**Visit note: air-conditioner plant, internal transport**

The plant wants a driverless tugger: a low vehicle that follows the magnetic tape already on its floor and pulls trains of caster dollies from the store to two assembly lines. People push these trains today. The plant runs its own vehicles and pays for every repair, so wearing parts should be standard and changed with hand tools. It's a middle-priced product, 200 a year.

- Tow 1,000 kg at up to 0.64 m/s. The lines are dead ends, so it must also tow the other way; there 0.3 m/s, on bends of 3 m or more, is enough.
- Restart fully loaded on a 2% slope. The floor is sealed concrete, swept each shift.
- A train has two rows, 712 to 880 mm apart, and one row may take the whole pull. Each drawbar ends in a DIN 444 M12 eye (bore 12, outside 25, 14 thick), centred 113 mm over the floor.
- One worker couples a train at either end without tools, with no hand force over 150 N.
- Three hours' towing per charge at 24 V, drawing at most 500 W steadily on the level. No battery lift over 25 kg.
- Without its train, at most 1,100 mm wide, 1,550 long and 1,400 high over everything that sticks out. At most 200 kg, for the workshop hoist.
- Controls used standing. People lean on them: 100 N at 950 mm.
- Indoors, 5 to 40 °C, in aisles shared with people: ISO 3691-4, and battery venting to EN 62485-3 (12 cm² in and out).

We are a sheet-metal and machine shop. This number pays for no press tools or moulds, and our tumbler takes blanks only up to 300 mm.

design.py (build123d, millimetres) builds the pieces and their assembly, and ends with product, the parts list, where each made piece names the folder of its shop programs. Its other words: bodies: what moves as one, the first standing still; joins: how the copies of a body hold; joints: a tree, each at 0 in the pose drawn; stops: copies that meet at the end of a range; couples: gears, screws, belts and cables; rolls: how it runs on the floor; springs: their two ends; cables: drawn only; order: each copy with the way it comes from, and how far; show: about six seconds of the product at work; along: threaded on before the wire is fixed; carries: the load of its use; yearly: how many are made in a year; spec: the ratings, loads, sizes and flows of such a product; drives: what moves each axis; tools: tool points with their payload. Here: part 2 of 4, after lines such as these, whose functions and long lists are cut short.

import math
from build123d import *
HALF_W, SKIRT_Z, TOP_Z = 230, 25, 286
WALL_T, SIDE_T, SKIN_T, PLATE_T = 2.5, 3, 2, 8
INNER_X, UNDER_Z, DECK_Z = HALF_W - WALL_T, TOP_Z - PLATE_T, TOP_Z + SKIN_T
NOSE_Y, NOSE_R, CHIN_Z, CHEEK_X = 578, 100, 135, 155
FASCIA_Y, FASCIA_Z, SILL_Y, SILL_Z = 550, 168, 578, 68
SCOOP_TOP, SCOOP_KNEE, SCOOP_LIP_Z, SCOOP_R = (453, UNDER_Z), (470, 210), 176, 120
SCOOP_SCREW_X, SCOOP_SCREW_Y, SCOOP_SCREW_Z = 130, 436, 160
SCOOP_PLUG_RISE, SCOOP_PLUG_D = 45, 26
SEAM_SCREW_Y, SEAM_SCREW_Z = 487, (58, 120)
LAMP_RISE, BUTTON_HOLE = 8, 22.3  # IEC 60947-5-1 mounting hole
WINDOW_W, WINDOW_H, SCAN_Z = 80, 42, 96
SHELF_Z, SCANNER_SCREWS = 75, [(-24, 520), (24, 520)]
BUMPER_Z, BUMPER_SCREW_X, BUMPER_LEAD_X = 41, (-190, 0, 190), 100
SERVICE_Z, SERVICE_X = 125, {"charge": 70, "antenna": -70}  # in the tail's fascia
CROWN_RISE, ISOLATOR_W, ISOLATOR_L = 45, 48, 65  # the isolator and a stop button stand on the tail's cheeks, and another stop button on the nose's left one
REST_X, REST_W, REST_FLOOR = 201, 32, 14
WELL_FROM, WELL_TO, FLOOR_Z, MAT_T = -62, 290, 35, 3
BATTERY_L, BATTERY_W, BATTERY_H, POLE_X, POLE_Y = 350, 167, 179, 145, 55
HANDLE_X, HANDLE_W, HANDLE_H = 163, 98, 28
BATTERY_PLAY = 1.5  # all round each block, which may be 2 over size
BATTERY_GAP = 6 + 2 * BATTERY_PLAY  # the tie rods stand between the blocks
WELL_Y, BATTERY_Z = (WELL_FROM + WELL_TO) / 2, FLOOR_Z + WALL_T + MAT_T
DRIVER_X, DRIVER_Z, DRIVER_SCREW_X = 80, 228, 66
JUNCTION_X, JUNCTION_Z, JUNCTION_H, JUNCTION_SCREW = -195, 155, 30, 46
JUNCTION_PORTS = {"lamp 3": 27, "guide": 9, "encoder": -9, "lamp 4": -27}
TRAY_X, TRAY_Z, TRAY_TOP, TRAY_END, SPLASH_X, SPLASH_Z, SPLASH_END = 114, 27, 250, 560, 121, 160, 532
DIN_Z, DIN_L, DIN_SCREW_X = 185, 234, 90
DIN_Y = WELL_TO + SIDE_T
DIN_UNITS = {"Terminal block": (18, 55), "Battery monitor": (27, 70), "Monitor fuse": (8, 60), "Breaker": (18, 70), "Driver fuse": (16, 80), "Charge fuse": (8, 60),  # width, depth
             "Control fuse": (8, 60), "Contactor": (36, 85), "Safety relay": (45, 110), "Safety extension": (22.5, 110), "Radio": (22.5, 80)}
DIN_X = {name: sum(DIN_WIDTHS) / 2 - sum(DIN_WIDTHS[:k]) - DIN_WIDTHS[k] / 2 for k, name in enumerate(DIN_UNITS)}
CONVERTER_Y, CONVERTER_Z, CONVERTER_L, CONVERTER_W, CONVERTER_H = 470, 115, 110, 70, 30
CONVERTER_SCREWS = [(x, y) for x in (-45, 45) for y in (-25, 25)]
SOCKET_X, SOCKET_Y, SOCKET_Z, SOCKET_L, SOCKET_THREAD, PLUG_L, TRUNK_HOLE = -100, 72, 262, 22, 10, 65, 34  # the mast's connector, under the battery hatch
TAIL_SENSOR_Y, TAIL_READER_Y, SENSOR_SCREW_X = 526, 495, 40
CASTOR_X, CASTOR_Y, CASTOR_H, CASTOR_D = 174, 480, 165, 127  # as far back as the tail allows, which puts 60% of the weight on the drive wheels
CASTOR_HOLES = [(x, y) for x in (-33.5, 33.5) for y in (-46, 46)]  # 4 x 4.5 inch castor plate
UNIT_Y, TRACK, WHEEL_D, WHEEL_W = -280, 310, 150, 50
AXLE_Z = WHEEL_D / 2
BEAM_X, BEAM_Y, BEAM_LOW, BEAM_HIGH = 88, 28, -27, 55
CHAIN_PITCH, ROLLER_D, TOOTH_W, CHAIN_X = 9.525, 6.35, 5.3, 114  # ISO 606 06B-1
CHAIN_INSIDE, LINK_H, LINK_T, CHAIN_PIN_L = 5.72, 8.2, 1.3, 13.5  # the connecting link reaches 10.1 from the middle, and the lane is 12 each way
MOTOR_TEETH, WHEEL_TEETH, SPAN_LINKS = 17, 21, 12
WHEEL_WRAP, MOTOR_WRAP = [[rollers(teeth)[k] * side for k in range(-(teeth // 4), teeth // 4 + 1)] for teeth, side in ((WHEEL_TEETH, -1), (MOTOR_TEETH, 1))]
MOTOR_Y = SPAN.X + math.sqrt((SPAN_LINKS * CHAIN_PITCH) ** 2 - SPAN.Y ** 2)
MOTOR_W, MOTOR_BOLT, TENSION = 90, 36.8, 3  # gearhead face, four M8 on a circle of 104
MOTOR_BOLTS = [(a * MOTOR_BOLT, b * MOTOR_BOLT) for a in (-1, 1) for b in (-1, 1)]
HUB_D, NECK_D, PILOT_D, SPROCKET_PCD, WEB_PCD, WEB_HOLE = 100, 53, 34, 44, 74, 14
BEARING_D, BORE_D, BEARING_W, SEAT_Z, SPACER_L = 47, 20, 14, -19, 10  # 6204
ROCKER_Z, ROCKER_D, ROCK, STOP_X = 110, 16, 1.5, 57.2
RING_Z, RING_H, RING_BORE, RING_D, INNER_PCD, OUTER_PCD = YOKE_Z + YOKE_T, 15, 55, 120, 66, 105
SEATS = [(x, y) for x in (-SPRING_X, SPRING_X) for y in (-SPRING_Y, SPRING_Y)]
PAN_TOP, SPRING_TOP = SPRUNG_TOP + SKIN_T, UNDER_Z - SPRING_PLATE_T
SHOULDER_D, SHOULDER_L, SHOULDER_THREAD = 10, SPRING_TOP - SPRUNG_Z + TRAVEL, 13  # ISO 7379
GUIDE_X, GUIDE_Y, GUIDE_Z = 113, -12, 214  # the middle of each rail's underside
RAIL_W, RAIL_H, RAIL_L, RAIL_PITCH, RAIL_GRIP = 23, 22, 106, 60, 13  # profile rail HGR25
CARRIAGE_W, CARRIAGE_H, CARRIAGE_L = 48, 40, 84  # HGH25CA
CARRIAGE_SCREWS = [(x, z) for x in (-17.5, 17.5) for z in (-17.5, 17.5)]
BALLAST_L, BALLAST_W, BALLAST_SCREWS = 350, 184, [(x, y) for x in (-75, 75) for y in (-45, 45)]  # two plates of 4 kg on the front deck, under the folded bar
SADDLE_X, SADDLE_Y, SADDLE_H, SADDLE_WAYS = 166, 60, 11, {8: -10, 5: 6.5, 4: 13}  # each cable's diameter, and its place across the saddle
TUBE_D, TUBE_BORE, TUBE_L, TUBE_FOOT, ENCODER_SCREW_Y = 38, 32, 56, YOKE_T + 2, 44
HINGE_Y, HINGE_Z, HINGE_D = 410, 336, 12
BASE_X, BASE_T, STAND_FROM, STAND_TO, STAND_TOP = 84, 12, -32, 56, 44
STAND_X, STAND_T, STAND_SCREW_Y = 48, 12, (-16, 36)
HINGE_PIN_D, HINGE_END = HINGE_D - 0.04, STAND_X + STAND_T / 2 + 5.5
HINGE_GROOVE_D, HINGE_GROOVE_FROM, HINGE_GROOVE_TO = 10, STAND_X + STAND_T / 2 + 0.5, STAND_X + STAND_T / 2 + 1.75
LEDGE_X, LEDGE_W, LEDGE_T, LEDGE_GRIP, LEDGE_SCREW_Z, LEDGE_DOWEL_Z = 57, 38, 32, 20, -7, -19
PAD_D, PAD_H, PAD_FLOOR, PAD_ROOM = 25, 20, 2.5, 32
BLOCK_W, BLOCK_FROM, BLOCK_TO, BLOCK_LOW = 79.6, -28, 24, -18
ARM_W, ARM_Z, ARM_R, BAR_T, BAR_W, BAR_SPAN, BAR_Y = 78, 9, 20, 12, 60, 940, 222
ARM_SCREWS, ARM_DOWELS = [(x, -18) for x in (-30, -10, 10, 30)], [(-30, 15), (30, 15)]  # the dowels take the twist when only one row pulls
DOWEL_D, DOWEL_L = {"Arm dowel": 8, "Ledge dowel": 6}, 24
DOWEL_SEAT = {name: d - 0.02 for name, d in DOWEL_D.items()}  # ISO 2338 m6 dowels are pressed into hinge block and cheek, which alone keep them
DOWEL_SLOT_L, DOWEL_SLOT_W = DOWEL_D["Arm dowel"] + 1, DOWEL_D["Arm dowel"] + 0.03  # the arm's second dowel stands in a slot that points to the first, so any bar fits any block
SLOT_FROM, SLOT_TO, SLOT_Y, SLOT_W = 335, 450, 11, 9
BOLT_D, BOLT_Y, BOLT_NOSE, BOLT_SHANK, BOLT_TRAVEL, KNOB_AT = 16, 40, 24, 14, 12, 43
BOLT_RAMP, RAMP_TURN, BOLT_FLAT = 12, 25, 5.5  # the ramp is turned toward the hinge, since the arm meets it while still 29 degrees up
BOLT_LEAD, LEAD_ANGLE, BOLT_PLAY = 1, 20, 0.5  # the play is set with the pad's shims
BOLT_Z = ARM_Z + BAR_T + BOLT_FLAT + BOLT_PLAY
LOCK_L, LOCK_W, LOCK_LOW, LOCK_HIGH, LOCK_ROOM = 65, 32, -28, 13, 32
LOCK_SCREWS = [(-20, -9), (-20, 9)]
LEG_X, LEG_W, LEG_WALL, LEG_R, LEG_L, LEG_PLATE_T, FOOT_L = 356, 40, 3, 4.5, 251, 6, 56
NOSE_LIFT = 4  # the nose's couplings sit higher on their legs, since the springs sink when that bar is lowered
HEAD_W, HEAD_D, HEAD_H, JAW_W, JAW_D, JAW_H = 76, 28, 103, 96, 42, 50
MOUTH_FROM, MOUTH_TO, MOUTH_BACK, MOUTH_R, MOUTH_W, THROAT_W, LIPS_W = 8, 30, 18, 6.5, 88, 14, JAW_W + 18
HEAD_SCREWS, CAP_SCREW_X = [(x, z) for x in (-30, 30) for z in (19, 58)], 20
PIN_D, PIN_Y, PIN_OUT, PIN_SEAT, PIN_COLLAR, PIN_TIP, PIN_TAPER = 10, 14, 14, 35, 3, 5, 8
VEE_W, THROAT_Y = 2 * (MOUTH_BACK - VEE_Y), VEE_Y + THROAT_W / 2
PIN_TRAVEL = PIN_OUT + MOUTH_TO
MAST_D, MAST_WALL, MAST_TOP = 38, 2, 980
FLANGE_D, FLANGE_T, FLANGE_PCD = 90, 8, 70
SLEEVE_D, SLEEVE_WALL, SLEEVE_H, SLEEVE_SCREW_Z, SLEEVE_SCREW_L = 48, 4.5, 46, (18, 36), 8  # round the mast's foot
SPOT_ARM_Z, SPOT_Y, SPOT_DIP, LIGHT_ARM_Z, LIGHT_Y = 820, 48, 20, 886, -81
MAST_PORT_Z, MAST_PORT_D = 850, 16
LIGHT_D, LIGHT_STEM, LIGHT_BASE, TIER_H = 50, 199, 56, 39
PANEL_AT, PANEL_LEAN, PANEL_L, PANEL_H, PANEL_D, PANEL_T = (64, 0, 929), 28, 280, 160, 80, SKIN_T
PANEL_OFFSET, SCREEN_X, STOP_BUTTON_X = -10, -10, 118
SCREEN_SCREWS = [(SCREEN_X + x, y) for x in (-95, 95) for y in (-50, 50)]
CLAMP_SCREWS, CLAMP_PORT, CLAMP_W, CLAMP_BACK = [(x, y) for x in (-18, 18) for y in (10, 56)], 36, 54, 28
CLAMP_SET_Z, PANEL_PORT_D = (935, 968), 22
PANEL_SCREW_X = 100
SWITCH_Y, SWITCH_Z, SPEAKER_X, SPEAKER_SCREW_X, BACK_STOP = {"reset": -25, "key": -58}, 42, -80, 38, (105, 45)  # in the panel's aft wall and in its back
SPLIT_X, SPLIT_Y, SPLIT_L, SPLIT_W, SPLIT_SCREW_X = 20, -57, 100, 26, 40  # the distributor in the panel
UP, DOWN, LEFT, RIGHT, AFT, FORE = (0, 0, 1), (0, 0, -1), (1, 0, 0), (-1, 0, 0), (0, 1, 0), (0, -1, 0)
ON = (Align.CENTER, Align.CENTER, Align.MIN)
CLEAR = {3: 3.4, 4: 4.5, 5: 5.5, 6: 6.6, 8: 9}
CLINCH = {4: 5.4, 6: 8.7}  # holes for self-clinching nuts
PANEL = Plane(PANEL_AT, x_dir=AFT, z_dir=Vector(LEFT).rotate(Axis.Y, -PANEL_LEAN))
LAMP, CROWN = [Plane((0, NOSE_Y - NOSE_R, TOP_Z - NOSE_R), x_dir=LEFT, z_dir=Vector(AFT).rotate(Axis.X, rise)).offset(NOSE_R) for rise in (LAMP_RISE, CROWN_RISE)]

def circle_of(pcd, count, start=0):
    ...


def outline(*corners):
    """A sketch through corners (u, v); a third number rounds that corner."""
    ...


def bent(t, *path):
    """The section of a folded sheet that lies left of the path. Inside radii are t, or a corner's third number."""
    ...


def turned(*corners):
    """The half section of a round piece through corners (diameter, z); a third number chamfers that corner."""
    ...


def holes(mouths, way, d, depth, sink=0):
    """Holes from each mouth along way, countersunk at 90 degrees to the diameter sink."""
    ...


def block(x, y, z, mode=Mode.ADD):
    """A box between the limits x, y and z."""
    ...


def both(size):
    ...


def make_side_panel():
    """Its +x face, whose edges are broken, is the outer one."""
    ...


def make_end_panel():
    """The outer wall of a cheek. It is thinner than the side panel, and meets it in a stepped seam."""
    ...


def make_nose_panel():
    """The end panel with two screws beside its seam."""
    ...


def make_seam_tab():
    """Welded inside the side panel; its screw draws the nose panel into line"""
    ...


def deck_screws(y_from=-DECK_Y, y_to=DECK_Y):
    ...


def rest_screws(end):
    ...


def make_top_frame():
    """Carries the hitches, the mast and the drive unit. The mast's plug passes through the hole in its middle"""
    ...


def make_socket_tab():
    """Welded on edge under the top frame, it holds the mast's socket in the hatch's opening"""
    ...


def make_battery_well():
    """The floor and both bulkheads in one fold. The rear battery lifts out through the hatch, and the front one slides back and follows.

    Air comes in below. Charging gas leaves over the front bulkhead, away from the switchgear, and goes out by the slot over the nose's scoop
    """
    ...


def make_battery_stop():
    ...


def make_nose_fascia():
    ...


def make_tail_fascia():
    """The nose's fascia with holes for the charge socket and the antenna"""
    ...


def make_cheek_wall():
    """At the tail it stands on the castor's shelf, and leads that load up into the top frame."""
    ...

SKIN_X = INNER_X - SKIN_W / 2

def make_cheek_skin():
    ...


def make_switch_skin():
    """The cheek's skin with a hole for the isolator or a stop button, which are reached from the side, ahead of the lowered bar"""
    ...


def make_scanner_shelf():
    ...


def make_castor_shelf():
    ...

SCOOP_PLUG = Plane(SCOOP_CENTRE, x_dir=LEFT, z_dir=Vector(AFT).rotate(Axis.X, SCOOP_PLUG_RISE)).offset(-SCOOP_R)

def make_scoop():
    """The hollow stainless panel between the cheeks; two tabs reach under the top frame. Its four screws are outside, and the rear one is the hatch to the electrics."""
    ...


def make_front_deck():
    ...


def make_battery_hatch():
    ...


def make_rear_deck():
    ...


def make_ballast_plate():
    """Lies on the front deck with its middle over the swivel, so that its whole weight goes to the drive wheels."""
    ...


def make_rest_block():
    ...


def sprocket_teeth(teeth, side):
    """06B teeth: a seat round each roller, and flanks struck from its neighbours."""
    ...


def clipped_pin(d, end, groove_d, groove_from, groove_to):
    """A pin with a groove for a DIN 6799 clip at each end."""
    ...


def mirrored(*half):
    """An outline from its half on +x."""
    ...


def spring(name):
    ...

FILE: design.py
def make_hinge_block():
    with BuildPart() as knuckle:
        extrude(Plane.YZ * outline((BLOCK_FROM, BLOCK_LOW), (BLOCK_TO, BLOCK_LOW), (BLOCK_TO, ARM_Z), (BLOCK_FROM, ARM_Z)), BLOCK_W / 2, both=True)
        holes([(BLOCK_W / 2, 0, 0)], RIGHT, HINGE_D, BLOCK_W, sink=HINGE_D + 1)
        holes([(x, y, ARM_Z) for x, y in ARM_SCREWS], DOWN, 6, 17)
        holes([(x, y, ARM_Z) for x, y in ARM_DOWELS], DOWN, DOWEL_SEAT["Arm dowel"], ARM_Z - BLOCK_LOW)
        holes([(0, 0, BLOCK_LOW)], UP, 5, -BLOCK_LOW)
    return knuckle.part


def make_hinge_pin():
    return clipped_pin(HINGE_PIN_D, HINGE_END, HINGE_GROOVE_D, HINGE_GROOVE_FROM, HINGE_GROOVE_TO)


def make_lock_housing():
    """Along the bolt, with x up."""
    with BuildPart() as housing:
        block((LOCK_LOW, LOCK_HIGH), both(LOCK_W / 2), (0, LOCK_L))
        holes([(0, 0)], UP, BOLT_SHANK, LOCK_L)
        holes([(0, 0)], UP, BOLT_SHANK + 6.5, LOCK_ROOM)
        holes(LOCK_SCREWS, UP, CLEAR[5], LOCK_L)
        holes([(x, y, LOCK_L) for x, y in LOCK_SCREWS], DOWN, 9.5, LOCK_L - 30)
        with BuildSketch(Plane.YZ):
            with Locations((0, KNOB_AT + BOLT_TRAVEL / 2 - 0.5)):
                SlotOverall(BOLT_TRAVEL + 9, 8.4, rotation=90)
        extrude(amount=LOCK_HIGH, mode=Mode.SUBTRACT)
    return housing.part


def make_lock_bolt(milled=True):
    """Sprung out over the lowered arm, which the pull on the legs lifts against its flat. The arm pushes it back by its ramp on the way down, and a lead-in starts it over the arm's edge."""
    nose, shank, collar, end, top = BOLT_D - 0.08, BOLT_SHANK - 0.15, BOLT_SHANK + 6, KNOB_AT + 9, BOLT_D / 2
    with BuildPart() as bolt:
        revolve(turned((0, -BOLT_NOSE), (nose, -BOLT_NOSE, 0.5), (nose, 0), (collar, 0, 0.3), (collar, 4, 0.3), (shank, 4), (shank, end, 0.5), (0, end)), Axis.Z)
        holes([(BOLT_SHANK / 2, 0, KNOB_AT)], RIGHT, 8, BOLT_SHANK)
        if milled:
            extrude(Rot(0, 0, -RAMP_TURN) * (Plane.XZ * outline((top - BOLT_RAMP, -BOLT_NOSE), (top, -BOLT_NOSE), (top, BOLT_RAMP - BOLT_NOSE))), top, both=True, mode=Mode.SUBTRACT)
            block((-top, -BOLT_FLAT), both(top), (-BOLT_NOSE, BOLT_TRAVEL - BOLT_NOSE), Mode.SUBTRACT)
            lead = BOLT_LEAD / math.tan(math.radians(LEAD_ANGLE))
            extrude(Plane.XZ * outline((-BOLT_FLAT, -BOLT_NOSE), (BOLT_LEAD - BOLT_FLAT, -BOLT_NOSE), (-BOLT_FLAT, lead - BOLT_NOSE)), top, both=True, mode=Mode.SUBTRACT)
    return bolt.part


def make_lock_spring():
    return spring("Lock spring")


# ---- Tow bar, legs and couplings
def make_tow_bar(milled=True):
    """Arm and bar in one, of S355; the slots set the legs to the dollies' spacing. A fall from upright brings 29 J, of which the pad takes over 20."""
    with BuildPart() as bar:
        with BuildSketch():
            add(mirrored((ARM_W / 2, BLOCK_FROM, 2), (ARM_W / 2, BAR_Y - BAR_W / 2, ARM_R), (BAR_SPAN / 2, BAR_Y - BAR_W / 2, 4), (BAR_SPAN / 2, BAR_Y + BAR_W / 2, 4)))
            with Locations(*[(x, BAR_Y + y) for x in both((SLOT_FROM + SLOT_TO) / 2) for y in both(SLOT_Y)]):
                SlotCenterToCenter(SLOT_TO - SLOT_FROM, SLOT_W, mode=Mode.SUBTRACT)
        extrude(amount=BAR_T)
        holes(ARM_SCREWS, UP, CLEAR[6], BAR_T)
        holes(ARM_DOWELS[:1], UP, DOWEL_D["Arm dowel"], BAR_T)
        if milled:
            with BuildSketch():
                with Locations(ARM_DOWELS[1]):
                    SlotOverall(DOWEL_SLOT_L, DOWEL_SLOT_W)
            extrude(amount=BAR_T, mode=Mode.SUBTRACT)
    return bar.part


def make_leg_clamp():
    """Spreads both screws' 15 kN over the bar's three webs, at 20 MPa. The foot then lifts at 300 N m, and the whole pull brings 116"""
    with BuildPart() as clamp:
        with BuildSketch():
            RectangleRounded(LEG_W, FOOT_L, LEG_R)
        extrude(amount=LEG_PLATE_T)
        holes([(0, y) for y in both(SLOT_Y)], UP, CLEAR[8], LEG_PLATE_T)
    return clamp.part


def make_leg_foot():
    with BuildPart() as foot:
        with BuildSketch():
            RectangleRounded(LEG_W, FOOT_L, LEG_R)
        extrude(amount=-PLATE_T)
        holes([(0, y) for y in both(SLOT_Y)], DOWN, 8, PLATE_T)
    return foot.part


def make_leg_tube():
    with BuildPart() as tube:
        with BuildSketch():
            RectangleRounded(LEG_W, LEG_W, LEG_R)
            RectangleRounded(LEG_W - 2 * LEG_WALL, LEG_W - 2 * LEG_WALL, LEG_R - LEG_WALL, mode=Mode.SUBTRACT)
        extrude(amount=LEG_L - PLATE_T)
    return tube.part


def make_leg_plate():
    half = HEAD_W / 2 + 2
    with BuildPart() as plate:
        extrude(Plane.XZ * outline((-half, 0, 3), (half, 0, 3), (half, HEAD_H, 3), (-half, HEAD_H, 3)), LEG_PLATE_T, dir=FORE)
        holes([(x, 0, z) for x, z in HEAD_SCREWS], FORE, CLEAR[6], LEG_PLATE_T)
    return plate.part


def mouth(width, y):
    """A section across the coupling's mouth."""
    with BuildSketch(Plane.XZ.offset(-y)) as section:
        with Locations((0, (MOUTH_FROM + MOUTH_TO) / 2)):
            RectangleRounded(width, MOUTH_TO - MOUTH_FROM, MOUTH_R)
    return section.sketch


def make_coupling_head():
    """A clevis for the dolly's drawbar eye, with the pin's spring in the barrel above. The lips are open at the sides, so the drawbar swings 65 degrees either way."""
    with BuildPart() as head:
        block(both(JAW_W / 2), (0, JAW_D), (0, JAW_H))
        block(both(HEAD_W / 2), (0, HEAD_D), (JAW_H, HEAD_H))
        fillet(head.edges().filter_by(Axis.Y).group_by(Axis.Z)[1].filter_by(lambda edge: abs(edge.center().X) < JAW_W / 2 - 1), 8.5)
        for width, y in ((LIPS_W, HEAD_D), (MOUTH_W, MOUTH_BACK), (THROAT_W, 0)):
            extrude(mouth(width, y), JAW_D - y, dir=AFT, mode=Mode.SUBTRACT)
        loft([mouth(VEE_W, MOUTH_BACK), mouth(THROAT_W, THROAT_Y)], ruled=True, mode=Mode.SUBTRACT)
        holes([(0, PIN_Y)], UP, PIN_D, PIN_SEAT)
        holes([(0, PIN_Y, HEAD_H)], DOWN, 18, HEAD_H - PIN_SEAT)
        holes([(x, 0, z) for x, z in HEAD_SCREWS], AFT, 6, 14)
        holes([(x, PIN_Y, HEAD_H) for x in both(CAP_SCREW_X)], DOWN, 4, 12)
    return head.part


def make_coupling_cap():
    with BuildPart() as cap:
        with BuildSketch():
            RectangleRounded(2 * CAP_SCREW_X + 16, HEAD_D - 2, 4)
        extrude(amount=SIDE_T)
        holes([(0, 0)], UP, 10.4, SIDE_T)
        holes([(x, 0) for x in both(CAP_SCREW_X)], UP, CLEAR[4], SIDE_T)
    return cap.part


PIN_TOP = HEAD_H + SIDE_T + 1
RELIEF_D, RELIEF_W = 4.4, 2  # DIN 76, for M6


def make_coupling_pin():
    """Lifted by a knurled nut until its shoulder meets the cap."""
    d, collar, shoulder = PIN_D - 0.1, PIN_SEAT + PIN_COLLAR, HEAD_H - PIN_TRAVEL
    with BuildPart() as pin:
        revolve(turned((0, -PIN_OUT), (PIN_TIP, -PIN_OUT), (d, PIN_TAPER - PIN_OUT), (d, PIN_SEAT), (17.5, PIN_SEAT, 0.3), (17.5, collar, 0.3), (13, collar), (13, shoulder, 0.3), (10, shoulder), (10, PIN_TOP, 0.3),
                       (RELIEF_D, PIN_TOP), (RELIEF_D, PIN_TOP + RELIEF_W), (6, PIN_TOP + RELIEF_W), (6, PIN_TOP + 13, 0.6), (0, PIN_TOP + 13)), Axis.Z)
    return pin.part


def make_pin_spring():
    return spring("Pin spring")


# ---- Mast and control panel
CLAMP_PORT_Z = PANEL.from_local_coords((0, CLAMP_PORT, 0)).Z - 15


def make_mast_tube():
    with BuildPart() as tube:
        Cylinder(MAST_D / 2, MAST_TOP - TOP_Z, align=ON)
        Cylinder(MAST_D / 2 - MAST_WALL, MAST_TOP - TOP_Z, align=ON, mode=Mode.SUBTRACT)
        holes([(0, -MAST_D / 2, MAST_PORT_Z - TOP_Z)], AFT, MAST_PORT_D, MAST_D)  # for the lights' cables
        holes([(MAST_D / 2, 0, CLAMP_PORT_Z - TOP_Z)], RIGHT, 24, MAST_D / 2)
        holes([(-MAST_D / 2, 0, z - TOP_Z) for z in CLAMP_SET_Z], LEFT, 4.3, MAST_D / 4)  # the set screws' points key the panel
    return tube.part


def make_mast_flange():
    with BuildPart() as flange:
        Cylinder(FLANGE_D / 2, FLANGE_T, align=ON)
        holes([(0, 0)], UP, MAST_D + 0.4, FLANGE_T)
        holes(circle_of(FLANGE_PCD, 4, 45), UP, CLEAR[8], FLANGE_T)
    return flange.part


def make_mast_sleeve():
    """Stands on the flange; its two set screws brace the tube above its weld."""
    with BuildPart() as sleeve:
        Cylinder(SLEEVE_D / 2, SLEEVE_H, align=ON)
        holes([(0, 0)], UP, SLEEVE_D - 2 * SLEEVE_WALL, SLEEVE_H)
        holes([(0, -SLEEVE_D / 2, z) for z in SLEEVE_SCREW_Z], AFT, 8, 2 * SLEEVE_WALL)
    return sleeve.part


def make_spot_arm():
    with BuildPart() as arm:
        with BuildSketch():
            SlotOverall(2 * SPOT_Y + 36, MAST_D + 12, rotation=90)
        extrude(amount=SIDE_T)
        holes([(0, 0)], UP, MAST_D + 0.4, SIDE_T)
        holes([(0, y) for y in both(SPOT_Y)], UP, CLEAR[8], SIDE_T)
    return arm.part


def make_light_arm():
    with BuildPart() as arm:
        with BuildSketch():
            SlotCenterPoint((0, LIGHT_Y / 2), (0, 0), LIGHT_D + 2)
        extrude(amount=SIDE_T)
        holes([(0, 0)], UP, MAST_D + 0.4, SIDE_T)
        holes([(0, LIGHT_Y)], UP, 20.5, SIDE_T)
    return arm.part


def make_mast_clamp():
    """Caps the mast, and holds the panel at its lean; the cables leave through the sloping face."""
    low, high = PANEL.from_local_coords((0, -8, 0)), PANEL.from_local_coords((0, 68, 0))
    with BuildPart() as clamp:
        extrude(Plane.XZ * outline((-CLAMP_BACK, low.Z, 2), (low.X, low.Z, 2), (high.X, high.Z, 2), (-CLAMP_BACK, high.Z, 2)), CLAMP_W / 2, both=True)
        holes([(0, 0, MAST_TOP)], DOWN, MAST_D + 0.3, MAST_TOP - low.Z)
        holes([PANEL.from_local_coords((0, CLAMP_PORT, 0))], -PANEL.z_dir, PANEL_PORT_D + 3, 46)
        holes([PANEL.from_local_coords(spot) for spot in CLAMP_SCREWS], -PANEL.z_dir, 5, 12)
        holes([(-CLAMP_BACK, 0, z) for z in CLAMP_SET_Z], LEFT, 6, 12)
    return clamp.part


PANEL_SCREW_Z = 13


def make_panel_box():
    """Face and four walls in one, open at the back."""
    x, y, bend = PANEL_L / 2, PANEL_H / 2, 2 * PANEL_T
    with BuildPart() as box:
        extrude(Plane.XZ * bent(PANEL_T, (x, 0), (x, PANEL_D), (-x, PANEL_D), (-x, 0)), y - bend, both=True)
        extrude(Plane.YZ * bent(PANEL_T, (y, 0), (y, PANEL_D), (-y, PANEL_D), (-y, 0)), x - bend, both=True)
        for side in (1, -1):  # the walls reach on to close the corners
            block(both(x - 0.2), (side * y, side * (y - PANEL_T)), (0, PANEL_D - bend - 1))
            block((side * x, side * (x - PANEL_T)), both(y - PANEL_T - 0.5), (0, PANEL_D - bend - 1))
        with BuildSketch(Plane.XY.offset(PANEL_D)):
            with Locations((SCREEN_X, 0)):
                RectangleRounded(178, 122, 2)
        extrude(amount=-PANEL_T, mode=Mode.SUBTRACT)
        holes([(STOP_BUTTON_X, 0, PANEL_D)], DOWN, BUTTON_HOLE, PANEL_T)
        holes([(x, v, SWITCH_Z) for v in SWITCH_Y.values()], RIGHT, BUTTON_HOLE, PANEL_T)
        holes([(*spot, PANEL_D) for spot in SCREEN_SCREWS], DOWN, CLEAR[3], PANEL_T)
        holes([(u, -y, PANEL_SCREW_Z) for u in both(PANEL_SCREW_X)], AFT, CLEAR[4], PANEL_H)
    return box.part


def make_panel_back():
    y = PANEL_H / 2 - PANEL_T
    with BuildPart() as back:
        extrude(Plane.YZ * bent(SKIN_T, (-y, 21), (-y, 0), (y, 0), (y, 21)), PANEL_L / 2 - PANEL_T - 0.4, both=True)
        holes([(-PANEL_OFFSET, CLAMP_PORT)], UP, PANEL_PORT_D, SKIN_T)
        holes([(u - PANEL_OFFSET, v) for u, v in CLAMP_SCREWS], UP, CLEAR[5], SKIN_T)
        holes([(u, -y, PANEL_SCREW_Z) for u in both(PANEL_SCREW_X)], AFT, CLINCH[4], 2 * y)
        holes([BACK_STOP], UP, BUTTON_HOLE, SKIN_T)
        holes([(SPEAKER_X + u, 0) for u in both(SPEAKER_SCREW_X)] + [(SPLIT_X + u, SPLIT_Y) for u in both(SPLIT_SCREW_X)], UP, CLEAR[4], SKIN_T)
        holes([(SPEAKER_X + u, v) for u, v in [(0, 0)] + circle_of(22, 6) + circle_of(44, 12)], UP, 6, SKIN_T)
    return back.part


# ---- Standard parts
SOCKET = {3: 2.5, 4: 3, 5: 4, 6: 5, 8: 6}
FLATS = {5: 8, 6: 10, 8: 13, 20: 30}


def make_screw(standard, d, length):
    """The origin is on the face that bears on the work, and the shank points to -z."""
    shank, key = [(0, -length), (d, -length, min(0.12 * d, 0.6))], SOCKET[d]
    if standard == "ISO4028":
        shank = [(0, -length), (d - 2, -length), (d - 2, d / 2 - length), (d, d / 2 - length)]
    if standard == "ISO4762":
        across, top = {3: 5.5, 4: 7, 5: 8.5, 6: 10, 8: 13}[d], d
        head = [(d, 0), (across, 0), (across, top, 0.1 * d)]
    elif standard == "ISO7380":
        across, top, key = {3: 5.7, 4: 7.6, 5: 9.5, 6: 10.5, 8: 14}[d], 0.55 * d, 0.6 * d
        head = [(d, 0), (across, 0), (across, 0.15 * top), (0.9 * across, 0.4 * top), (0.75 * d, top)]
    elif standard == "ISO10642":
        head, top, key = [(d, -0.62 * d), (2.24 * d, 0)], 0, 0.62 * d
    else:  # ISO4026, ISO4028 and ISO4017
        head, top, key = [(d, 0)], 0, d / 2
    with BuildPart() as screw:
        revolve(turned(*shank, *head, (0, top)), Axis.Z)
        with BuildSketch(Plane.XY.offset(top)):
            RegularPolygon((FLATS[d] if standard == "ISO4017" else key) / 2, 6, major_radius=False)
        if standard == "ISO4017":
            extrude(amount=0.66 * d)
        else:
            extrude(amount=-0.4 * d, mode=Mode.SUBTRACT)
    return screw.part


def make_nut(d, height, insert=0):
    with BuildPart() as nut:
        with BuildSketch():
            RegularPolygon(FLATS[d] / 2, 6, major_radius=False)
        extrude(amount=height)
        if insert:
            Cylinder(0.47 * FLATS[d], height + insert, align=ON)
        holes([(0, 0)], UP, d, height + insert)
    return nut.part


def lathe_part(*corners):
    with BuildPart() as part:
        revolve(turned(*corners), Axis.Z)
    return part.part


def make_washer(bore, outside, t):
    return lathe_part((bore, 0), (outside, 0), (outside, t), (bore, t))


def make_bearing_ring(bore, outside):
    return lathe_part((bore, 0, 0.3), (outside, 0, 0.3), (outside, BEARING_W, 0.3), (bore, BEARING_W, 0.3))


def make_clip(bore, outside, t, gap):
    with BuildPart() as clip:
        add(make_washer(bore, outside, t))
        block((0, outside), both(gap / 2), (0, t), Mode.SUBTRACT)
    return clip.part


def make_flanged_bush(bore, length):
    """Sintered bronze, 0.04 over its seat, with the flange under z = 0."""
    return lathe_part((bore, -2), (bore + 8, -2), (bore + 8, 0), (bore + 4.04, 0), (bore + 4.04, length, 0.3), (bore, length))


def make_clinch_nut(d):
    across, height = {4: (7.9, 2), 6: (11, 4)}[d]
    return lathe_part((d, -0.9), (CLINCH[d], -0.9), (CLINCH[d], 0), (across, 0), (across, height), (d, height))


def make_dowel(name):
    d = DOWEL_D[name]
    return lathe_part((0, 0), (d, 0, d / 10), (d, DOWEL_L, d / 10), (0, DOWEL_L))


def make_key():
    with BuildPart() as key:
        with BuildSketch(Plane.YZ.offset(5.5)):
            SlotOverall(20, 6, rotation=90)
        extrude(amount=6)
    return key.part


# ---- Bought units
MOTOR_OUTLET, KEY_Z, SET_SCREW_Z, BOSS_D = 105, 30, 36, 40
SET_SCREW = (BOSS_D / 2, 0, SET_SCREW_Z - CHAIN_X + BEAM_X + TOOTH_W / 2)


def make_gearmotor():
    """From the face back: 30:1 gearhead, finned brushless motor with its Hall sensors, spring-applied brake"""
    with BuildPart() as motor:
        with BuildSketch():
            RectangleRounded(MOTOR_W, MOTOR_W, 6)
        extrude(amount=-60)
        revolve(turned((0, 4), (40, 4, 0.5), (40, -60), (84, -60), (84, -130), (70, -130), (70, -132), (78, -132), (78, -168, 3), (0, -168)), Axis.Z)
        for z in range(-68, -130, -10):
            with BuildSketch(Plane.XY.offset(z)):
                RectangleRounded(MOTOR_W, MOTOR_W, 22)
            extrude(amount=4)
        block(both(14), (38, 62), (-MOTOR_OUTLET, 30 - MOTOR_OUTLET))
        holes([(0, 0, 4)], DOWN, 18.1, 34)
        holes(MOTOR_BOLTS, DOWN, 8, 16)
    return motor.part


def make_motor_shaft():
    with BuildPart() as shaft:
        revolve(turned((0, -29.9), (18, -29.9), (18, 42, 0.5), (0, 42)), Axis.Z)
        add(Pos(0, 0, KEY_Z) * make_key(), mode=Mode.SUBTRACT)
    return shaft.part


def make_motor_sprocket():
    with BuildPart() as sprocket:
        extrude(sprocket_teeth(MOTOR_TEETH, 1), TOOTH_W, dir=UP)
        Cylinder(BOSS_D / 2, 20, align=ON)
        holes([(0, 0)], UP, 18, 20)
        block((0, 11.8), both(3), (0, 20), Mode.SUBTRACT)
        holes([SET_SCREW], RIGHT, 6, 9)
    return sprocket.part


def make_chain():
    """42 links round both sprockets, with the wheel's at the origin."""
    wraps = WHEEL_WRAP, [Vector(MOTOR_Y, 0) + pin for pin in MOTOR_WRAP]
    pins = [pin for wrap, onward in (wraps, wraps[::-1]) for pin in wrap + [wrap[-1] + (onward[0] - wrap[-1]) * (k / SPAN_LINKS) for k in range(1, SPAN_LINKS)]]
    links = [Location((a + b) / 2, math.degrees(math.atan2((b - a).Y, (b - a).X))) for a, b in zip(pins, pins[1:] + pins)]
    with BuildPart() as chain:
        with Locations(*pins):
            Cylinder(ROLLER_D / 2, CHAIN_INSIDE + 3 * LINK_T)
            Cylinder(ROLLER_D / 4, CHAIN_PIN_L)
        for outer in (0, 1):
            for side in (1, -1):
                with BuildSketch(Plane.XY.offset(side * (CHAIN_INSIDE / 2 + outer * (LINK_T + 0.1)))):
                    with Locations(*links[outer::2]):
                        SlotCenterToCenter(CHAIN_PITCH, LINK_H)
                extrude(amount=side * LINK_T)
    return chain.part


def make_tyre():
    half = WHEEL_W / 2
    return lathe_part((HUB_D, -half), (WHEEL_D, -half, 3), (WHEEL_D, half, 3), (HUB_D, half))


def make_ring_inner():
    with BuildPart() as race:
        add(make_washer(RING_BORE, 84, RING_H))
        holes(circle_of(INNER_PCD, 4, 45), UP, CLEAR[5], RING_H)
        holes([(x, y, RING_H) for x, y in circle_of(INNER_PCD, 4, 45)], DOWN, 9.5, 5.5)
    return race.part


def make_ring_outer():
    with BuildPart() as race:
        add(make_washer(84.1, RING_D, RING_H))
        holes(circle_of(OUTER_PCD, 6), UP, 5, RING_H)
    return race.part


def rail_section(play=0):
    side = RAIL_W / 2 + play
    return mirrored((side, 0), (side, 7), (side - 3.5, 10.5), (side - 3.5, 13), (side, 16), (side, 19), (side - 2.5, RAIL_H + play))


def make_guide_rail():
    with BuildPart() as rail:
        extrude(rail_section(), RAIL_L / 2, both=True)
        chamfer(rail.edges().group_by(Axis.Z)[-1], 0.5)
        mouths = [(0, RAIL_H, z) for z in both(RAIL_PITCH / 2)]
        holes(mouths, FORE, 7, RAIL_H)
        holes(mouths, FORE, 11, RAIL_H - RAIL_GRIP)
    return rail.part


def make_guide_carriage():
    """Four rows of balls in a steel body, with a return cap and a seal at each end."""
    with BuildPart() as carriage:
        block(both(CARRIAGE_W / 2), (5.5, CARRIAGE_H), both(29))
        block(both(CARRIAGE_W / 2 - 0.5), (6, CARRIAGE_H - 1), both(CARRIAGE_L / 2))
        extrude(rail_section(0.05), CARRIAGE_L / 2, both=True, mode=Mode.SUBTRACT)
        holes([(x, CARRIAGE_H, z) for x, z in CARRIAGE_SCREWS], FORE, 6, 8)
    return carriage.part


def make_spring_bolt():
    """A shoulder screw; the origin is on its shoulder."""
    with BuildPart() as bolt:
        revolve(turned((0, -SHOULDER_THREAD), (8, -SHOULDER_THREAD, 0.6), (8, 0), (SHOULDER_D, 0), (SHOULDER_D, SHOULDER_L), (16, SHOULDER_L), (16, SHOULDER_L + 7, 0.8), (0, SHOULDER_L + 7)), Axis.Z)
        with BuildSketch(Plane.XY.offset(SHOULDER_L + 7)):
            RegularPolygon(2.5, 6, major_radius=False)
        extrude(amount=-4, mode=Mode.SUBTRACT)
    return bolt.part


def make_cable_saddle():
    with BuildPart() as saddle:
        extrude(Plane.XZ * mirrored((18, 0), (18, SADDLE_H, 4)), 7, both=True)
        with BuildSketch(Plane.XZ):
            for d, x in SADDLE_WAYS.items():
                with Locations((x, 0)):
                    SlotOverall(2 * d, d, rotation=90)
        extrude(amount=7, both=True, mode=Mode.SUBTRACT)
        holes([(0, 0)], UP, CLEAR[4], SADDLE_H)
    return saddle.part


def make_encoder():
    with BuildPart() as case:
        with BuildSketch():
            SlotCenterToCenter(2 * ENCODER_SCREW_Y, 14, rotation=90)
        extrude(amount=3)
        Cylinder(38, 18, align=ON)
        holes([(0, 0)], UP, 46.1, 18)
        holes([(0, y) for y in both(ENCODER_SCREW_Y)], UP, CLEAR[4], 3)
    return case.part


def make_encoder_rotor():
    with BuildPart() as rotor:
        revolve(turned((TUBE_D, 1), (46, 1), (46, 18.2), (50, 18.2), (50, 28), (TUBE_D, 28)), Axis.Z)
        holes([(25, 0, 23)], RIGHT, 4, 7)
    return rotor.part


def make_castor_fork():
    with BuildPart() as fork:
        with BuildSketch():
            RectangleRounded(102, 114, 8)
        extrude(amount=-5)
        axle = CASTOR_D / 2 - CASTOR_H
        for x in (-32, 27):
            extrude(Plane.YZ.offset(x) * outline((-34, -5), (-18, axle - 16, 12), (18, axle - 16, 12), (34, -5)), 5, dir=LEFT)
        with Locations(Plane((0, 0, axle), z_dir=LEFT)):
            Cylinder(10, 74)
        holes(CASTOR_HOLES, DOWN, CLEAR[8], 5)
    return fork.part


def make_castor_wheel():
    half = [(20.1, 26.8), (40, 26.8), (44, 12), (92, 12), (96, 25.5), (CASTOR_D, 25.5, 4)]
    return lathe_part(*half, *[(d, -z, *edge) for d, z, *edge in half[::-1]])


def make_battery():
    """Both poles lie along one long edge; plus is at +x. A handle stands at each end of the lid."""
    leg = HANDLE_W / 2
    with BuildPart() as battery:
        with BuildSketch():
            RectangleRounded(BATTERY_L, BATTERY_W, 6)
        extrude(amount=BATTERY_H)
        with Locations(*[(x, POLE_Y, BATTERY_H) for x in both(POLE_X)]):
            Cylinder(10, 22, align=ON)  # terminal under its boot
        for x in both(HANDLE_X):
            extrude(Plane((x, 0, BATTERY_H), x_dir=AFT, z_dir=LEFT) * bent(7, (leg, 0), (leg, HANDLE_H, 5), (-leg, HANDLE_H, 5), (-leg, 0)), 5, both=True)
    return battery.part


def make_driver():
    """On its back, with the terminal strip and the signal plug facing up."""
    with BuildPart() as driver:
        block(both(DRIVER_SCREW_X + 6), both(38), (0, 3))
        block(both(59), both(38), (3, 33))
        block(both(52), (4, 20), (33, 42))
        block(both(20), (-24, -10), (33, 40))
        holes([(x, 0) for x in both(DRIVER_SCREW_X)], UP, CLEAR[4], 3)
    return driver.part


def make_junction_box():
    """On its back, with four sockets on top."""
    with BuildPart() as box:
        block(both(16), both(JUNCTION_SCREW + 7), (0, 3))
        block(both(16), both(JUNCTION_SCREW - 7), (3, JUNCTION_H))
        with Locations(*[(0, y, JUNCTION_H) for y in JUNCTION_PORTS.values()]):
            Cylinder(5, 6, align=ON)
        holes([(0, y) for y in both(JUNCTION_SCREW)], UP, CLEAR[4], 3)
    return box.part


def make_din_rail():
    """EN 60715 top-hat rail, 35 x 7.5."""
    half = [(13.5, 0), (13.5, 6.5), (17.5, 6.5), (17.5, 7.5), (12.5, 7.5), (12.5, 1)]
    with BuildPart() as rail:
        extrude(Plane.YZ * outline(*[(y, z) for z, y in half], *[(y, -z) for z, y in half[::-1]]), DIN_L / 2, both=True)
        holes([(x, 0, 0) for x in both(DIN_SCREW_X)], AFT, CLEAR[4], 1)
    return rail.part


def make_din_unit(name):
    """A module that clips over the rail's lips, with its terminals above and below."""
    width, depth = DIN_UNITS[name]
    half = [(7.5, 17.5), (6.5, 17.5), (6.5, 16.9), (4, 17.9), (4, 45), (depth - 18, 45), (depth - 18, 23), (depth, 23)]
    with BuildPart() as unit:
        extrude(Plane.YZ * outline(*half, *[(y, -z) for y, z in half[::-1]]), width / 2, both=True)
    return unit.part

def make_converter():
    """Potted in a case whose base gives its heat to the tray's wall; the terminals are at its front end."""
    with BuildPart() as converter:
        block(both(CONVERTER_L / 2), both(CONVERTER_W / 2), (0, CONVERTER_H))
        chamfer(converter.edges().group_by(Axis.Z)[-1], 2)
        holes(CONVERTER_SCREWS, UP, 3, 7)
    return converter.part


def make_distributor():
    """The mast's cable ends in it, and each device of the mast plugs into it."""
    with BuildPart() as strip:
        block(both(SPLIT_L / 2), both(SPLIT_W / 2), (0, 44))
        holes([(x, 0) for x in both(SPLIT_SCREW_X)], UP, 4, 9)
    return strip.part


def floor_sensor(length, height):
    with BuildPart() as sensor:
        block(both(length / 2), both(12), (0, height))
        chamfer(sensor.edges().group_by(Axis.Z)[-1], 2)
        holes([(x, 0) for x in both(SENSOR_SCREW_X)], UP, 4, 9)
    return sensor.part


def make_speaker():
    with BuildPart() as speaker:
        with BuildSketch():
            SlotCenterToCenter(2 * SPEAKER_SCREW_X, 14)
        extrude(amount=6)
        revolve(turned((0, 0), (66, 0), (66, 6), (40, 18), (40, 28, 1), (0, 28)), Axis.Z)
        revolve(turned((0, 0), (56, 0), (20, 12), (0, 10)), Axis.Z, mode=Mode.SUBTRACT)
        holes([(x, 0) for x in both(SPEAKER_SCREW_X)], UP, 4, 6)
    return speaker.part


SCAN_HEAD_Y = FASCIA_Y - 10


def make_scanner():
    """Stands on the shelf, with its round optics through the fascia's window."""
    with BuildPart() as scanner:
        block(both(35), (FASCIA_Y - 48, FASCIA_Y - 5), (0, 72))
        with Locations((0, SCAN_HEAD_Y, 2)):
            Cylinder(31, 38, align=ON)
        holes(SCANNER_SCREWS, UP, 4, 9)
    return scanner.part


def make_scanner_guard():
    with BuildPart() as guard:
        with Locations((0, SCAN_HEAD_Y, SCAN_Z + 5 - SHELF_Z)):
            Cylinder(36, 7)
            Cylinder(31, 7, mode=Mode.SUBTRACT)
        block(both(40), (SCAN_HEAD_Y - 40, FASCIA_Y - 5), (0, 72), Mode.SUBTRACT)
    return guard.part


def make_bumper_rail():
    with BuildPart() as rail:
        block(both(HALF_W), (0, 8), both(12))
        holes([(x, 0, 0) for x in BUMPER_SCREW_X], AFT, 5, 8)
    return rail.part


def make_bumper_edge():
    with BuildPart() as edge:
        extrude(Plane.YZ * outline((8, -12), (24, -12, 6), (24, 12, 6), (8, 12)), HALF_W, both=True)
    return edge.part


def panel_device(behind, *front):
    """A lamp, button or socket with an M22 neck; front is its half section outside the panel."""
    return lathe_part((0, -behind), (19, -behind, 1), (19, -16), (22, -16), (22, 0), *front)


def make_lamp():
    return panel_device(40, (29, 0), (29, 3), (26, 3), (25, 5), (16, 7), (0, 8))


def make_stop_button():
    return panel_device(44, (29, 0), (29, 5, 1), (16, 5), (16, 12), (30, 12), (30, 17), (22, 21), (0, 22))


CHEEK_SEAT = NOSE_R - math.sqrt((NOSE_R - SKIN_T) ** 2 - 14 ** 2)  # the depth at which a ring nut meets the rolled skin


def make_isolator():
    """A cam switch that goes in from inside the cheek; its square front lies in the skin's curve, so it can't turn."""
    with BuildPart() as switch:
        with BuildSketch(Plane.XY.offset(-ISOLATOR_L)):
            RectangleRounded(ISOLATOR_W, ISOLATOR_W, 4)
        extrude(amount=ISOLATOR_L - CHEEK_SEAT - 2.2)
        with Locations((0, 0, -ISOLATOR_L)):
            Cylinder(14, ISOLATOR_L - CHEEK_SEAT, align=ON)
        holes([(0, 0)], DOWN, 22, 18)
    return switch.part


def make_isolator_knob():
    with BuildPart() as knob:
        revolve(turned((0, -16), (22, -16, 1), (22, 0), (36, 0), (36, 6, 1), (0, 6)), Axis.Z)
        block(both(16), both(4), (6, 20))
    return knob.part


def make_key_switch():
    with BuildPart() as switch:
        add(panel_device(44, (29, 0), (29, 8, 1), (0, 8)))
        block(both(1.5), both(10), (8, 24))
    return switch.part


def make_mast_connector():
    return panel_device(28, (28, 0), (28, SOCKET_L - SOCKET_THREAD, 1), (23, SOCKET_L - SOCKET_THREAD), (23, SOCKET_L, 0.6), (0, SOCKET_L))


def make_mast_plug():
    """Its coupling nut screws onto the socket, and its gland grips the mast's one cable."""
    mouth = SOCKET_L - SOCKET_THREAD
    return lathe_part((0, SOCKET_L + 1), (23, SOCKET_L + 1), (23, mouth), (26, mouth), (26, mouth + 22, 1), (22, mouth + 22), (22, PLUG_L, 2), (0, PLUG_L))


def make_trunk_bush():
    """Lines the top frame's hole from below, and is wider inside than the mast's plug."""
    bore, seat = TRUNK_HOLE - 5, TRUNK_HOLE + 0.08
    return lathe_part((bore, -2, 1), (TRUNK_HOLE + 4, -2), (TRUNK_HOLE + 4, 0), (seat, 0), (seat, PLATE_T - 0.5, 0.5), (bore, PLATE_T - 0.5, 1))


def make_screen():
    """A 7 inch touch panel: the bezel lies on the box's face."""
    with BuildPart() as screen:
        with BuildSketch():
            RectangleRounded(204, 145, 5)
        extrude(amount=6)
        chamfer(screen.edges().group_by(Axis.Z)[-1], 1.5)
        block(both(88), both(60), (-28, 0))
        block(both(77), both(43), (4.5, 6), Mode.SUBTRACT)
        holes([(x - SCREEN_X, y) for x, y in SCREEN_SCREWS], UP, 3, 5)
    return screen.part


def make_screen_glass():
    with BuildPart() as glass:
        block(both(77), both(43), (4.5, 5.5))
    return glass.part


SPOT = Plane((0, 54, -39), x_dir=LEFT, z_dir=Vector(AFT).rotate(Axis.X, -SPOT_DIP))  # the lens, from the hanger's top


def make_spotlight():
    with BuildPart() as spot:
        for back, a, b in ((0, 47, 31), (16, 46, 30), (44, 35, 24), (66, 18, 14)):
            with BuildSketch(SPOT.offset(-back)):
                Ellipse(a, b)
        loft()
        with Locations((0, 0, -22)):
            Cylinder(12, 22, align=ON)
        holes([(0, 0)], DOWN, 8, 12)
    return spot.part


def make_spot_lens():
    with BuildPart() as lens:
        for out, a, b in ((0, 43, 27), (4, 37, 23), (7, 20, 12)):
            with BuildSketch(SPOT.offset(out)):
                Ellipse(a, b)
        loft()
    return lens.part


def make_light_stem():
    """Threaded foot, stem and base of the stack light."""
    top = LIGHT_STEM + LIGHT_BASE
    return lathe_part((0, -15), (20, -15), (20, 0), (54, 0), (54, 5, 1), (20, 5), (20, LIGHT_STEM), (LIGHT_D, LIGHT_STEM, 7), (LIGHT_D, top), (0, top))


def make_light_tier(height=TIER_H):
    return lathe_part((0, 0), (LIGHT_D, 0, 0.6), (LIGHT_D, height, 0.6), (0, height))


def make_lock_knob():
    """Its M8 stud screws into the bolt, from whose axis its heights are measured."""
    foot = LOCK_HIGH + 1
    return lathe_part((0, -5), (8, -5), (8, foot), (13, foot), (13, foot + 14), (24, foot + 18), (32, foot + 24), (32, foot + 29), (22, foot + 34), (0, foot + 35))


def make_stop_pad():
    return lathe_part((CLEAR[5], 0), (PAD_D, 0), (PAD_D, PAD_H, 1), (10, PAD_H), (10, PAD_FLOOR), (CLEAR[5], PAD_FLOOR))


def make_tube_plug():
    inside = LEG_W - 2 * LEG_WALL + 0.06
    with BuildPart() as plug:
        with BuildSketch():
            RectangleRounded(LEG_W, LEG_W, LEG_R)
        extrude(amount=-2)
        with BuildSketch():
            RectangleRounded(inside, inside, LEG_R - LEG_WALL + 0.03)
            Rectangle(inside - 4, inside - 4, mode=Mode.SUBTRACT)
        extrude(amount=12)
    return plug.part


def make_grommet(hole, bore, lip, t):
    return lathe_part((bore, -2), (lip, -2), (lip, 0), (hole, 0), (hole, t), (lip, t), (lip, t + 2), (bore, t + 2))


def make_port_grommet():
    """As it lies round the mast's wall"""
    bore, reach = MAST_D - 2 * MAST_WALL, MAST_D / 2 + 1.5
    with BuildPart() as grommet:
        for inside, outside in ((bore - 3, bore), (MAST_D, MAST_D + 3)):
            add(Pos(0, 0, -15) * make_washer(inside, outside, 30))
        with Locations(Plane((0, 0, 0), z_dir=AFT)):
            Cylinder(MAST_PORT_D / 2 + 2, MAST_D, align=ON, mode=Mode.INTERSECT)
        with Locations(Plane((0, reach - 6, 0), z_dir=AFT)):
            Cylinder(MAST_PORT_D / 2, 5, align=ON)
        holes([(0, 0, 0)], AFT, MAST_PORT_D - 4, MAST_D)
    return grommet.part


# ---- Places
def at(point, way=UP):
    """A place whose z points along way."""
    return Plane(point, z_dir=way).location


def across(x, y=0, z=0):
    """A place on the drive unit whose z points out to the side, with y up."""
    return Plane((x, y, z), x_dir=AFT, z_dir=LEFT).location


TURNS = [Rot(0, 0, 0), Rot(0, 0, 180)]  # rear and front; on the drive unit, left and right
UNIT = Pos(0, UNIT_Y, 0)
SIDES = [UNIT * Pos(0, 0, AXLE_Z) * turn for turn in TURNS]
WHEELS = [side * across(TRACK / 2) for side in SIDES]
MOTORS = [side * across(BEAM_X, MOTOR_Y) for side in SIDES]
GUARDS = [side * Pos(BEAM_X, MOTOR_Y / 2, 0) * Rot(flip, 0, 0) for side in SIDES for flip in (0, 180)]
ROCKERS = [UNIT * Pos(0, 0, ROCKER_Z) * turn for turn in TURNS]
HITCHES = [turn * Pos(0, HINGE_Y, HINGE_Z) for turn in TURNS]
BARS = [HITCHES[0], HITCHES[1] * Rot(180, 0, 0)]  # the rear bar is lowered, the front one folded over the deck
PADS = [hitch * Pos(0, STAND_TO + LEDGE_W / 2, ARM_Z - PAD_H) for hitch in HITCHES]
LOCKS = [hitch * Plane((-STAND_X - STAND_T / 2, BOLT_Y, BOLT_Z), x_dir=UP, z_dir=RIGHT).location for hitch in HITCHES]
LEGS = [bar * Pos(x, BAR_Y, ARM_Z) for bar in BARS for x in both(LEG_X)]
HEADS = [leg * Pos(0, LEG_W / 2 + LEG_PLATE_T, lift - LEG_L) for leg, lift in zip(LEGS, (0, 0, NOSE_LIFT, NOSE_LIFT))]
PINS = [head * Pos(0, PIN_Y, 0) for head in HEADS]
LAMPS = [turn * Pos(x, 0, 0) * LAMP.location for turn in TURNS for x in both(SKIN_X)]
SERVICE = {name: at((x, FASCIA_Y, SERVICE_Z), AFT) for name, x in SERVICE_X.items()}
TAIL_STOP, ISOLATOR = [Pos(x, 0, 0) * CROWN.location for x in both(SKIN_X)]
NOSE_STOP = TURNS[1] * TAIL_STOP
SCOOP_PLUGS = [turn * SCOOP_PLUG.location for turn in TURNS]
SEAM_TABS = [Plane((side * INNER_X, -SEAM_SCREW_Y, z), x_dir=FORE, z_dir=(side, 0, 0)).location for side in both(1) for z in SEAM_SCREW_Z]
CONNECTOR = at((SOCKET_X, SOCKET_Y, SOCKET_Z), LEFT)
CONVERTER = across(SIDE_T - SPLASH_X, CONVERTER_Y, CONVERTER_Z)
CASTORS = [Pos(x, CASTOR_Y, CASTOR_H) for x in (CASTOR_X, -CASTOR_X)]
BATTERIES = [Pos(0, WELL_Y, BATTERY_Z) * turn * Pos(0, -(BATTERY_W + BATTERY_GAP) / 2, 0) for turn in TURNS]
DRIVERS = [Plane((x, WELL_FROM, DRIVER_Z), x_dir=LEFT, z_dir=FORE).location for x in (DRIVER_X, -DRIVER_X)]
JUNCTION = Plane((JUNCTION_X, WELL_FROM, JUNCTION_Z), x_dir=LEFT, z_dir=FORE).location
MODULES = {name: Pos(x, DIN_Y, DIN_Z) for name, x in DIN_X.items()}
GUIDES = [UNIT * Pos(x, GUIDE_Y, GUIDE_Z) for x in both(GUIDE_X)]
COILS = [UNIT * Pos(x, y, 0) for x, y in SEATS]
SADDLES = [UNIT * Pos(0, SADDLE_Y, PAN_TOP) * turn * Pos(SADDLE_X, 0, 0) for turn in TURNS]
BOX = PANEL.location * Pos(PANEL_OFFSET, 0, 0)
SWITCHES = {name: BOX * at((PANEL_L / 2, y, SWITCH_Z), LEFT) for name, y in SWITCH_Y.items()}
PANEL_STOPS = [BOX * Pos(STOP_BUTTON_X, 0, PANEL_D), BOX * at((*BACK_STOP, 0), DOWN)]  # one faces left and one right
DISTRIBUTOR = BOX * Pos(SPLIT_X, SPLIT_Y, SKIN_T)
SPOTS = [turn * Pos(0, SPOT_Y, SPOT_ARM_Z) for turn in TURNS]
LIGHT = Pos(0, LIGHT_Y, LIGHT_ARM_Z + SIDE_T)
TIERS = [LIGHT * Pos(0, 0, LIGHT_STEM + LIGHT_BASE + k * TIER_H) for k in range(4)]
CLAMP_Z = BATTERY_Z + BATTERY_H

SCREWS = {  # screws, set screws and knobs go in with medium threadlocker, which isn't drawn
    "Deck screw": ("ISO7380", 4, 10), "Ballast screw": ("ISO7380", 6, 25), "Rest screw": ("ISO4762", 6, 25), "Scoop screw": ("ISO7380", 4, 8), "Scoop tab screw": ("ISO7380", 4, 16),
    "Bumper screw": ("ISO7380", 5, 8), "Scanner screw": ("ISO4762", 4, 10), "Castor screw": ("ISO4762", 8, 16), "Driver screw": ("ISO4762", 4, 10),
    "Junction screw": ("ISO4762", 4, 10), "Rail screw": ("ISO7380", 4, 6), "Board screw": ("ISO7380", 3, 8), "Speaker screw": ("ISO7380", 4, 8),
    "Sensor screw": ("ISO7380", 4, 10), "Unit screw": ("ISO10642", 8, 20), "Guide screw": ("ISO4762", 6, 25), "Carriage screw": ("ISO4762", 6, 35),
    "Upright screw": ("ISO4762", 8, 30), "Hanger screw": ("ISO10642", 8, 25), "Pan screw": ("ISO7380", 4, 8), "Saddle screw": ("ISO7380", 4, 16),
    "Seam screw": ("ISO7380", 4, 6), "Converter screw": ("ISO7380", 3, 8), "Distributor screw": ("ISO7380", 4, 10), "Sleeve screw": ("ISO4026", 8, SLEEVE_SCREW_L),
    "Buffer screw": ("ISO4762", 8, 25), "Outer ring screw": ("ISO4762", 5, 25), "Inner ring screw": ("ISO4762", 5, 20), "Encoder screw": ("ISO4762", 4, 10),
    "Encoder set screw": ("ISO4026", 4, 6), "Rocker stop": ("ISO4762", 8, 16), "Beam screw": ("ISO7380", 8, 25), "Motor screw": ("ISO7380", 8, 20),
    "Jack screw": ("ISO4017", 6, 45), "Sprocket screw": ("ISO4762", 5, 16), "Sprocket set screw": ("ISO4026", 6, 8), "Axle screw": ("ISO7380", 8, 16),
    "Guard screw": ("ISO7380", 4, 10), "Bracket screw": ("ISO7380", 4, 12), "Hitch screw": ("ISO4762", 8, 20), "Cheek screw": ("ISO10642", 6, 25),
    "Ledge screw": ("ISO4762", 6, 35), "Pad screw": ("ISO7380", 5, 16), "Lock screw": ("ISO4762", 5, 40), "Hinge set screw": ("ISO4026", 5, 12),
    "Arm screw": ("ISO7380", 6, 25), "Leg screw": ("ISO7380", 8, 30), "Head screw": ("ISO4762", 6, 16), "Cap screw": ("ISO7380", 4, 10),
    "Mast screw": ("ISO4762", 8, 16), "Spot bolt": ("ISO4017", 8, 12), "Clamp screw": ("ISO4762", 5, 10),
    "Panel screw": ("ISO7380", 4, 8), "Screen screw": ("ISO4762", 3, 6),
}


def put(part, places):
    return [place * part for place in places]


def screws(name, places):
    return put(make_screw(*SCREWS[name]), places)


if __name__ == "__main__":
    panel_nut, clinch_nut, m8_washer = make_washer(22, 28, 6), make_clinch_nut(4), make_washer(8.4, 16, 1.6)
    plug_seat = SCOOP_R - math.sqrt(SCOOP_R ** 2 - (SCOOP_PLUG_D / 2) ** 2)
    necks = (SKIN_T, SERVICE.values()), (CHEEK_SEAT, [TAIL_STOP]), (SIDE_T, [CONNECTOR]), (SKIN_T, PANEL_STOPS[1:]), (PANEL_T, [PANEL_STOPS[0], *SWITCHES.values()]), (SKIN_T, SCOOP_PLUGS), (CHEEK_SEAT, [NOSE_STOP])
    assembly = Compound(children=[
        make_top_frame().moved(Pos(0, 0, TOP_Z)),  # Top frame-1
        Pos(SOCKET_X, SOCKET_Y, SOCKET_Z) * make_socket_tab(),  # Socket tab-1
        make_battery_well(),  # Battery well-1
        *put(make_battery_stop(), [Pos(x, WELL_Y, FLOOR_Z + WALL_T) for x in both(BATTERY_L / 2 + BATTERY_PLAY + SIDE_T / 2)]),  # Battery stop
        *put(make_side_panel(), [turn * Pos(HALF_W - WALL_T / 2, 0, 0) for turn in TURNS[::-1]]),  # Side panel
        *put(make_end_panel(), [Pos(x, 0, 0) for x in both(INNER_X + SKIN_T / 2)]),  # End panel
        *put(make_nose_panel(), [TURNS[1] * Pos(x, 0, 0) for x in both(INNER_X + SKIN_T / 2)]),  # Nose panel
        *put(make_seam_tab(), SEAM_TABS),  # Seam tab
        *screws("Seam screw", [tab * Pos(0, 0, SKIN_T) for tab in SEAM_TABS]),  # Seam screw
        *put(make_castor_shelf(), CASTORS),  # Castor shelf
        make_tail_fascia(),  # Tail fascia-1
        TURNS[1] * make_nose_fascia(),  # Nose fascia-1
        *put(make_scanner_shelf(), [turn * Pos(0, 0, SHELF_Z) for turn in TURNS]),  # Scanner shelf
        *put(make_cheek_wall(), [turn * Pos(x, 0, 0) for turn in TURNS for x in both(CHEEK_X + SKIN_T / 2)]),  # Cheek wall
        *put(make_switch_skin(), [*[Pos(x, 0, 0) for x in both(SKIN_X)], TURNS[1] * Pos(-SKIN_X, 0, 0)]),  # Switch skin
        TURNS[1] * Pos(SKIN_X, 0, 0) * make_cheek_skin(),  # Cheek skin-1

        *put(make_scoop(), TURNS),  # Scoop
        *put(lathe_part((0, -16), (22, -16, 1), (22, 0), (SCOOP_PLUG_D, 0), (SCOOP_PLUG_D, 2.5, 1), (0, 2.5)), [plug * Pos(0, 0, plug_seat) for plug in SCOOP_PLUGS]),  # Scoop plug
        *screws("Scoop screw", [turn * at((x, FASCIA_Y + SKIN_T, SCOOP_SCREW_Z), AFT) for turn in TURNS for x in both(SCOOP_SCREW_X)]),  # Scoop screw
        *screws("Scoop tab screw", [turn * Pos(x, SCOOP_SCREW_Y, DECK_Z) for turn in TURNS for x in both(SCOOP_SCREW_X)]),  # Scoop tab screw
        *put(clinch_nut, [turn * at((x, FASCIA_Y - SKIN_T, SCOOP_SCREW_Z), FORE) for turn in TURNS for x in both(SCOOP_SCREW_X)]),  # Fascia nut
        *put(clinch_nut, [turn * at((x, SCOOP_SCREW_Y, UNDER_Z - SKIN_T), DOWN) for turn in TURNS for x in both(SCOOP_SCREW_X)]),  # Scoop nut
        Pos(0, 0, TOP_Z) * make_front_deck(),  # Front deck-1
        Pos(0, 0, TOP_Z) * make_battery_hatch(),  # Battery hatch-1
        Pos(0, 0, TOP_Z) * make_rear_deck(),  # Rear deck-1
        *screws("Deck screw", [Pos(x, y, DECK_Z) for x, y in deck_screws()]),  # Deck screw
        *put(make_ballast_plate(), [Pos(0, UNIT_Y, DECK_Z + k * PLATE_T) for k in (0, 1)]),  # Ballast plate
        *screws("Ballast screw", [Pos(x, UNIT_Y + y, DECK_Z + 2 * PLATE_T) for x, y in BALLAST_SCREWS]),  # Ballast screw
        *put(make_rest_block(), [Pos(x, y, DECK_Z) for x, y in rest_screws(1) + rest_screws(-1)]),  # Rest block
        *put(make_washer(6.4, 12, 1.6), [Pos(x, y, DECK_Z + REST_FLOOR) for x, y in rest_screws(1) + rest_screws(-1)]),  # Rest washer
        *screws("Rest screw", [Pos(x, y, DECK_Z + REST_FLOOR + 1.6) for x, y in rest_screws(1) + rest_screws(-1)]),  # Rest screw

        *put(make_bumper_rail(), [turn * Pos(0, SILL_Y, BUMPER_Z) for turn in TURNS]),  # Bumper rail
        *put(make_bumper_edge(), [turn * Pos(0, SILL_Y, BUMPER_Z) for turn in TURNS]),  # Bumper edge
        *screws("Bumper screw", [turn * at((x, SILL_Y - SKIN_T, BUMPER_Z), FORE) for turn in TURNS for x in BUMPER_SCREW_X]),  # Bumper screw
        *put(make_scanner(), [turn * Pos(0, 0, SHELF_Z) for turn in TURNS]),  # Scanner
        *put(make_scanner_guard(), [turn * Pos(0, 0, SHELF_Z) for turn in TURNS]),  # Scanner guard
        *screws("Scanner screw", [turn * at((x, y, SHELF_Z - SIDE_T), DOWN) for turn in TURNS for x, y in SCANNER_SCREWS]),  # Scanner screw
        *put(make_lamp(), LAMPS),  # Green lamp
        *put(panel_nut, [lamp * at((0, 0, -CHEEK_SEAT), DOWN) for lamp in LAMPS]),  # Lamp nut
        ISOLATOR * make_isolator(),  # Isolator-1
        ISOLATOR * make_isolator_knob(),  # Isolator knob-1
        SERVICE["charge"] * panel_device(34, (32, 0), (32, 16, 2), (0, 16)),  # Charge socket-1
        SWITCHES["reset"] * panel_device(44, (29, 0), (29, 8, 1), (22, 8), (22, 10), (0, 10)),  # Reset button-1
        SWITCHES["key"] * make_key_switch(),  # Key switch-1
        CONNECTOR * make_mast_connector(),  # Mast connector-1
        CONNECTOR * make_mast_plug(),  # Mast plug-1
        Pos(0, 0, UNDER_Z) * make_trunk_bush(),  # Trunk bush-1
        SERVICE["antenna"] * panel_device(20, (44, 0), (44, 16, 5), (0, 16)),  # Antenna-1
        *put(make_stop_button(), [TAIL_STOP, *PANEL_STOPS, NOSE_STOP]),  # Stop button
        *put(panel_nut, [place * at((0, 0, -t), DOWN) for t, places in necks for place in places]),  # Panel nut
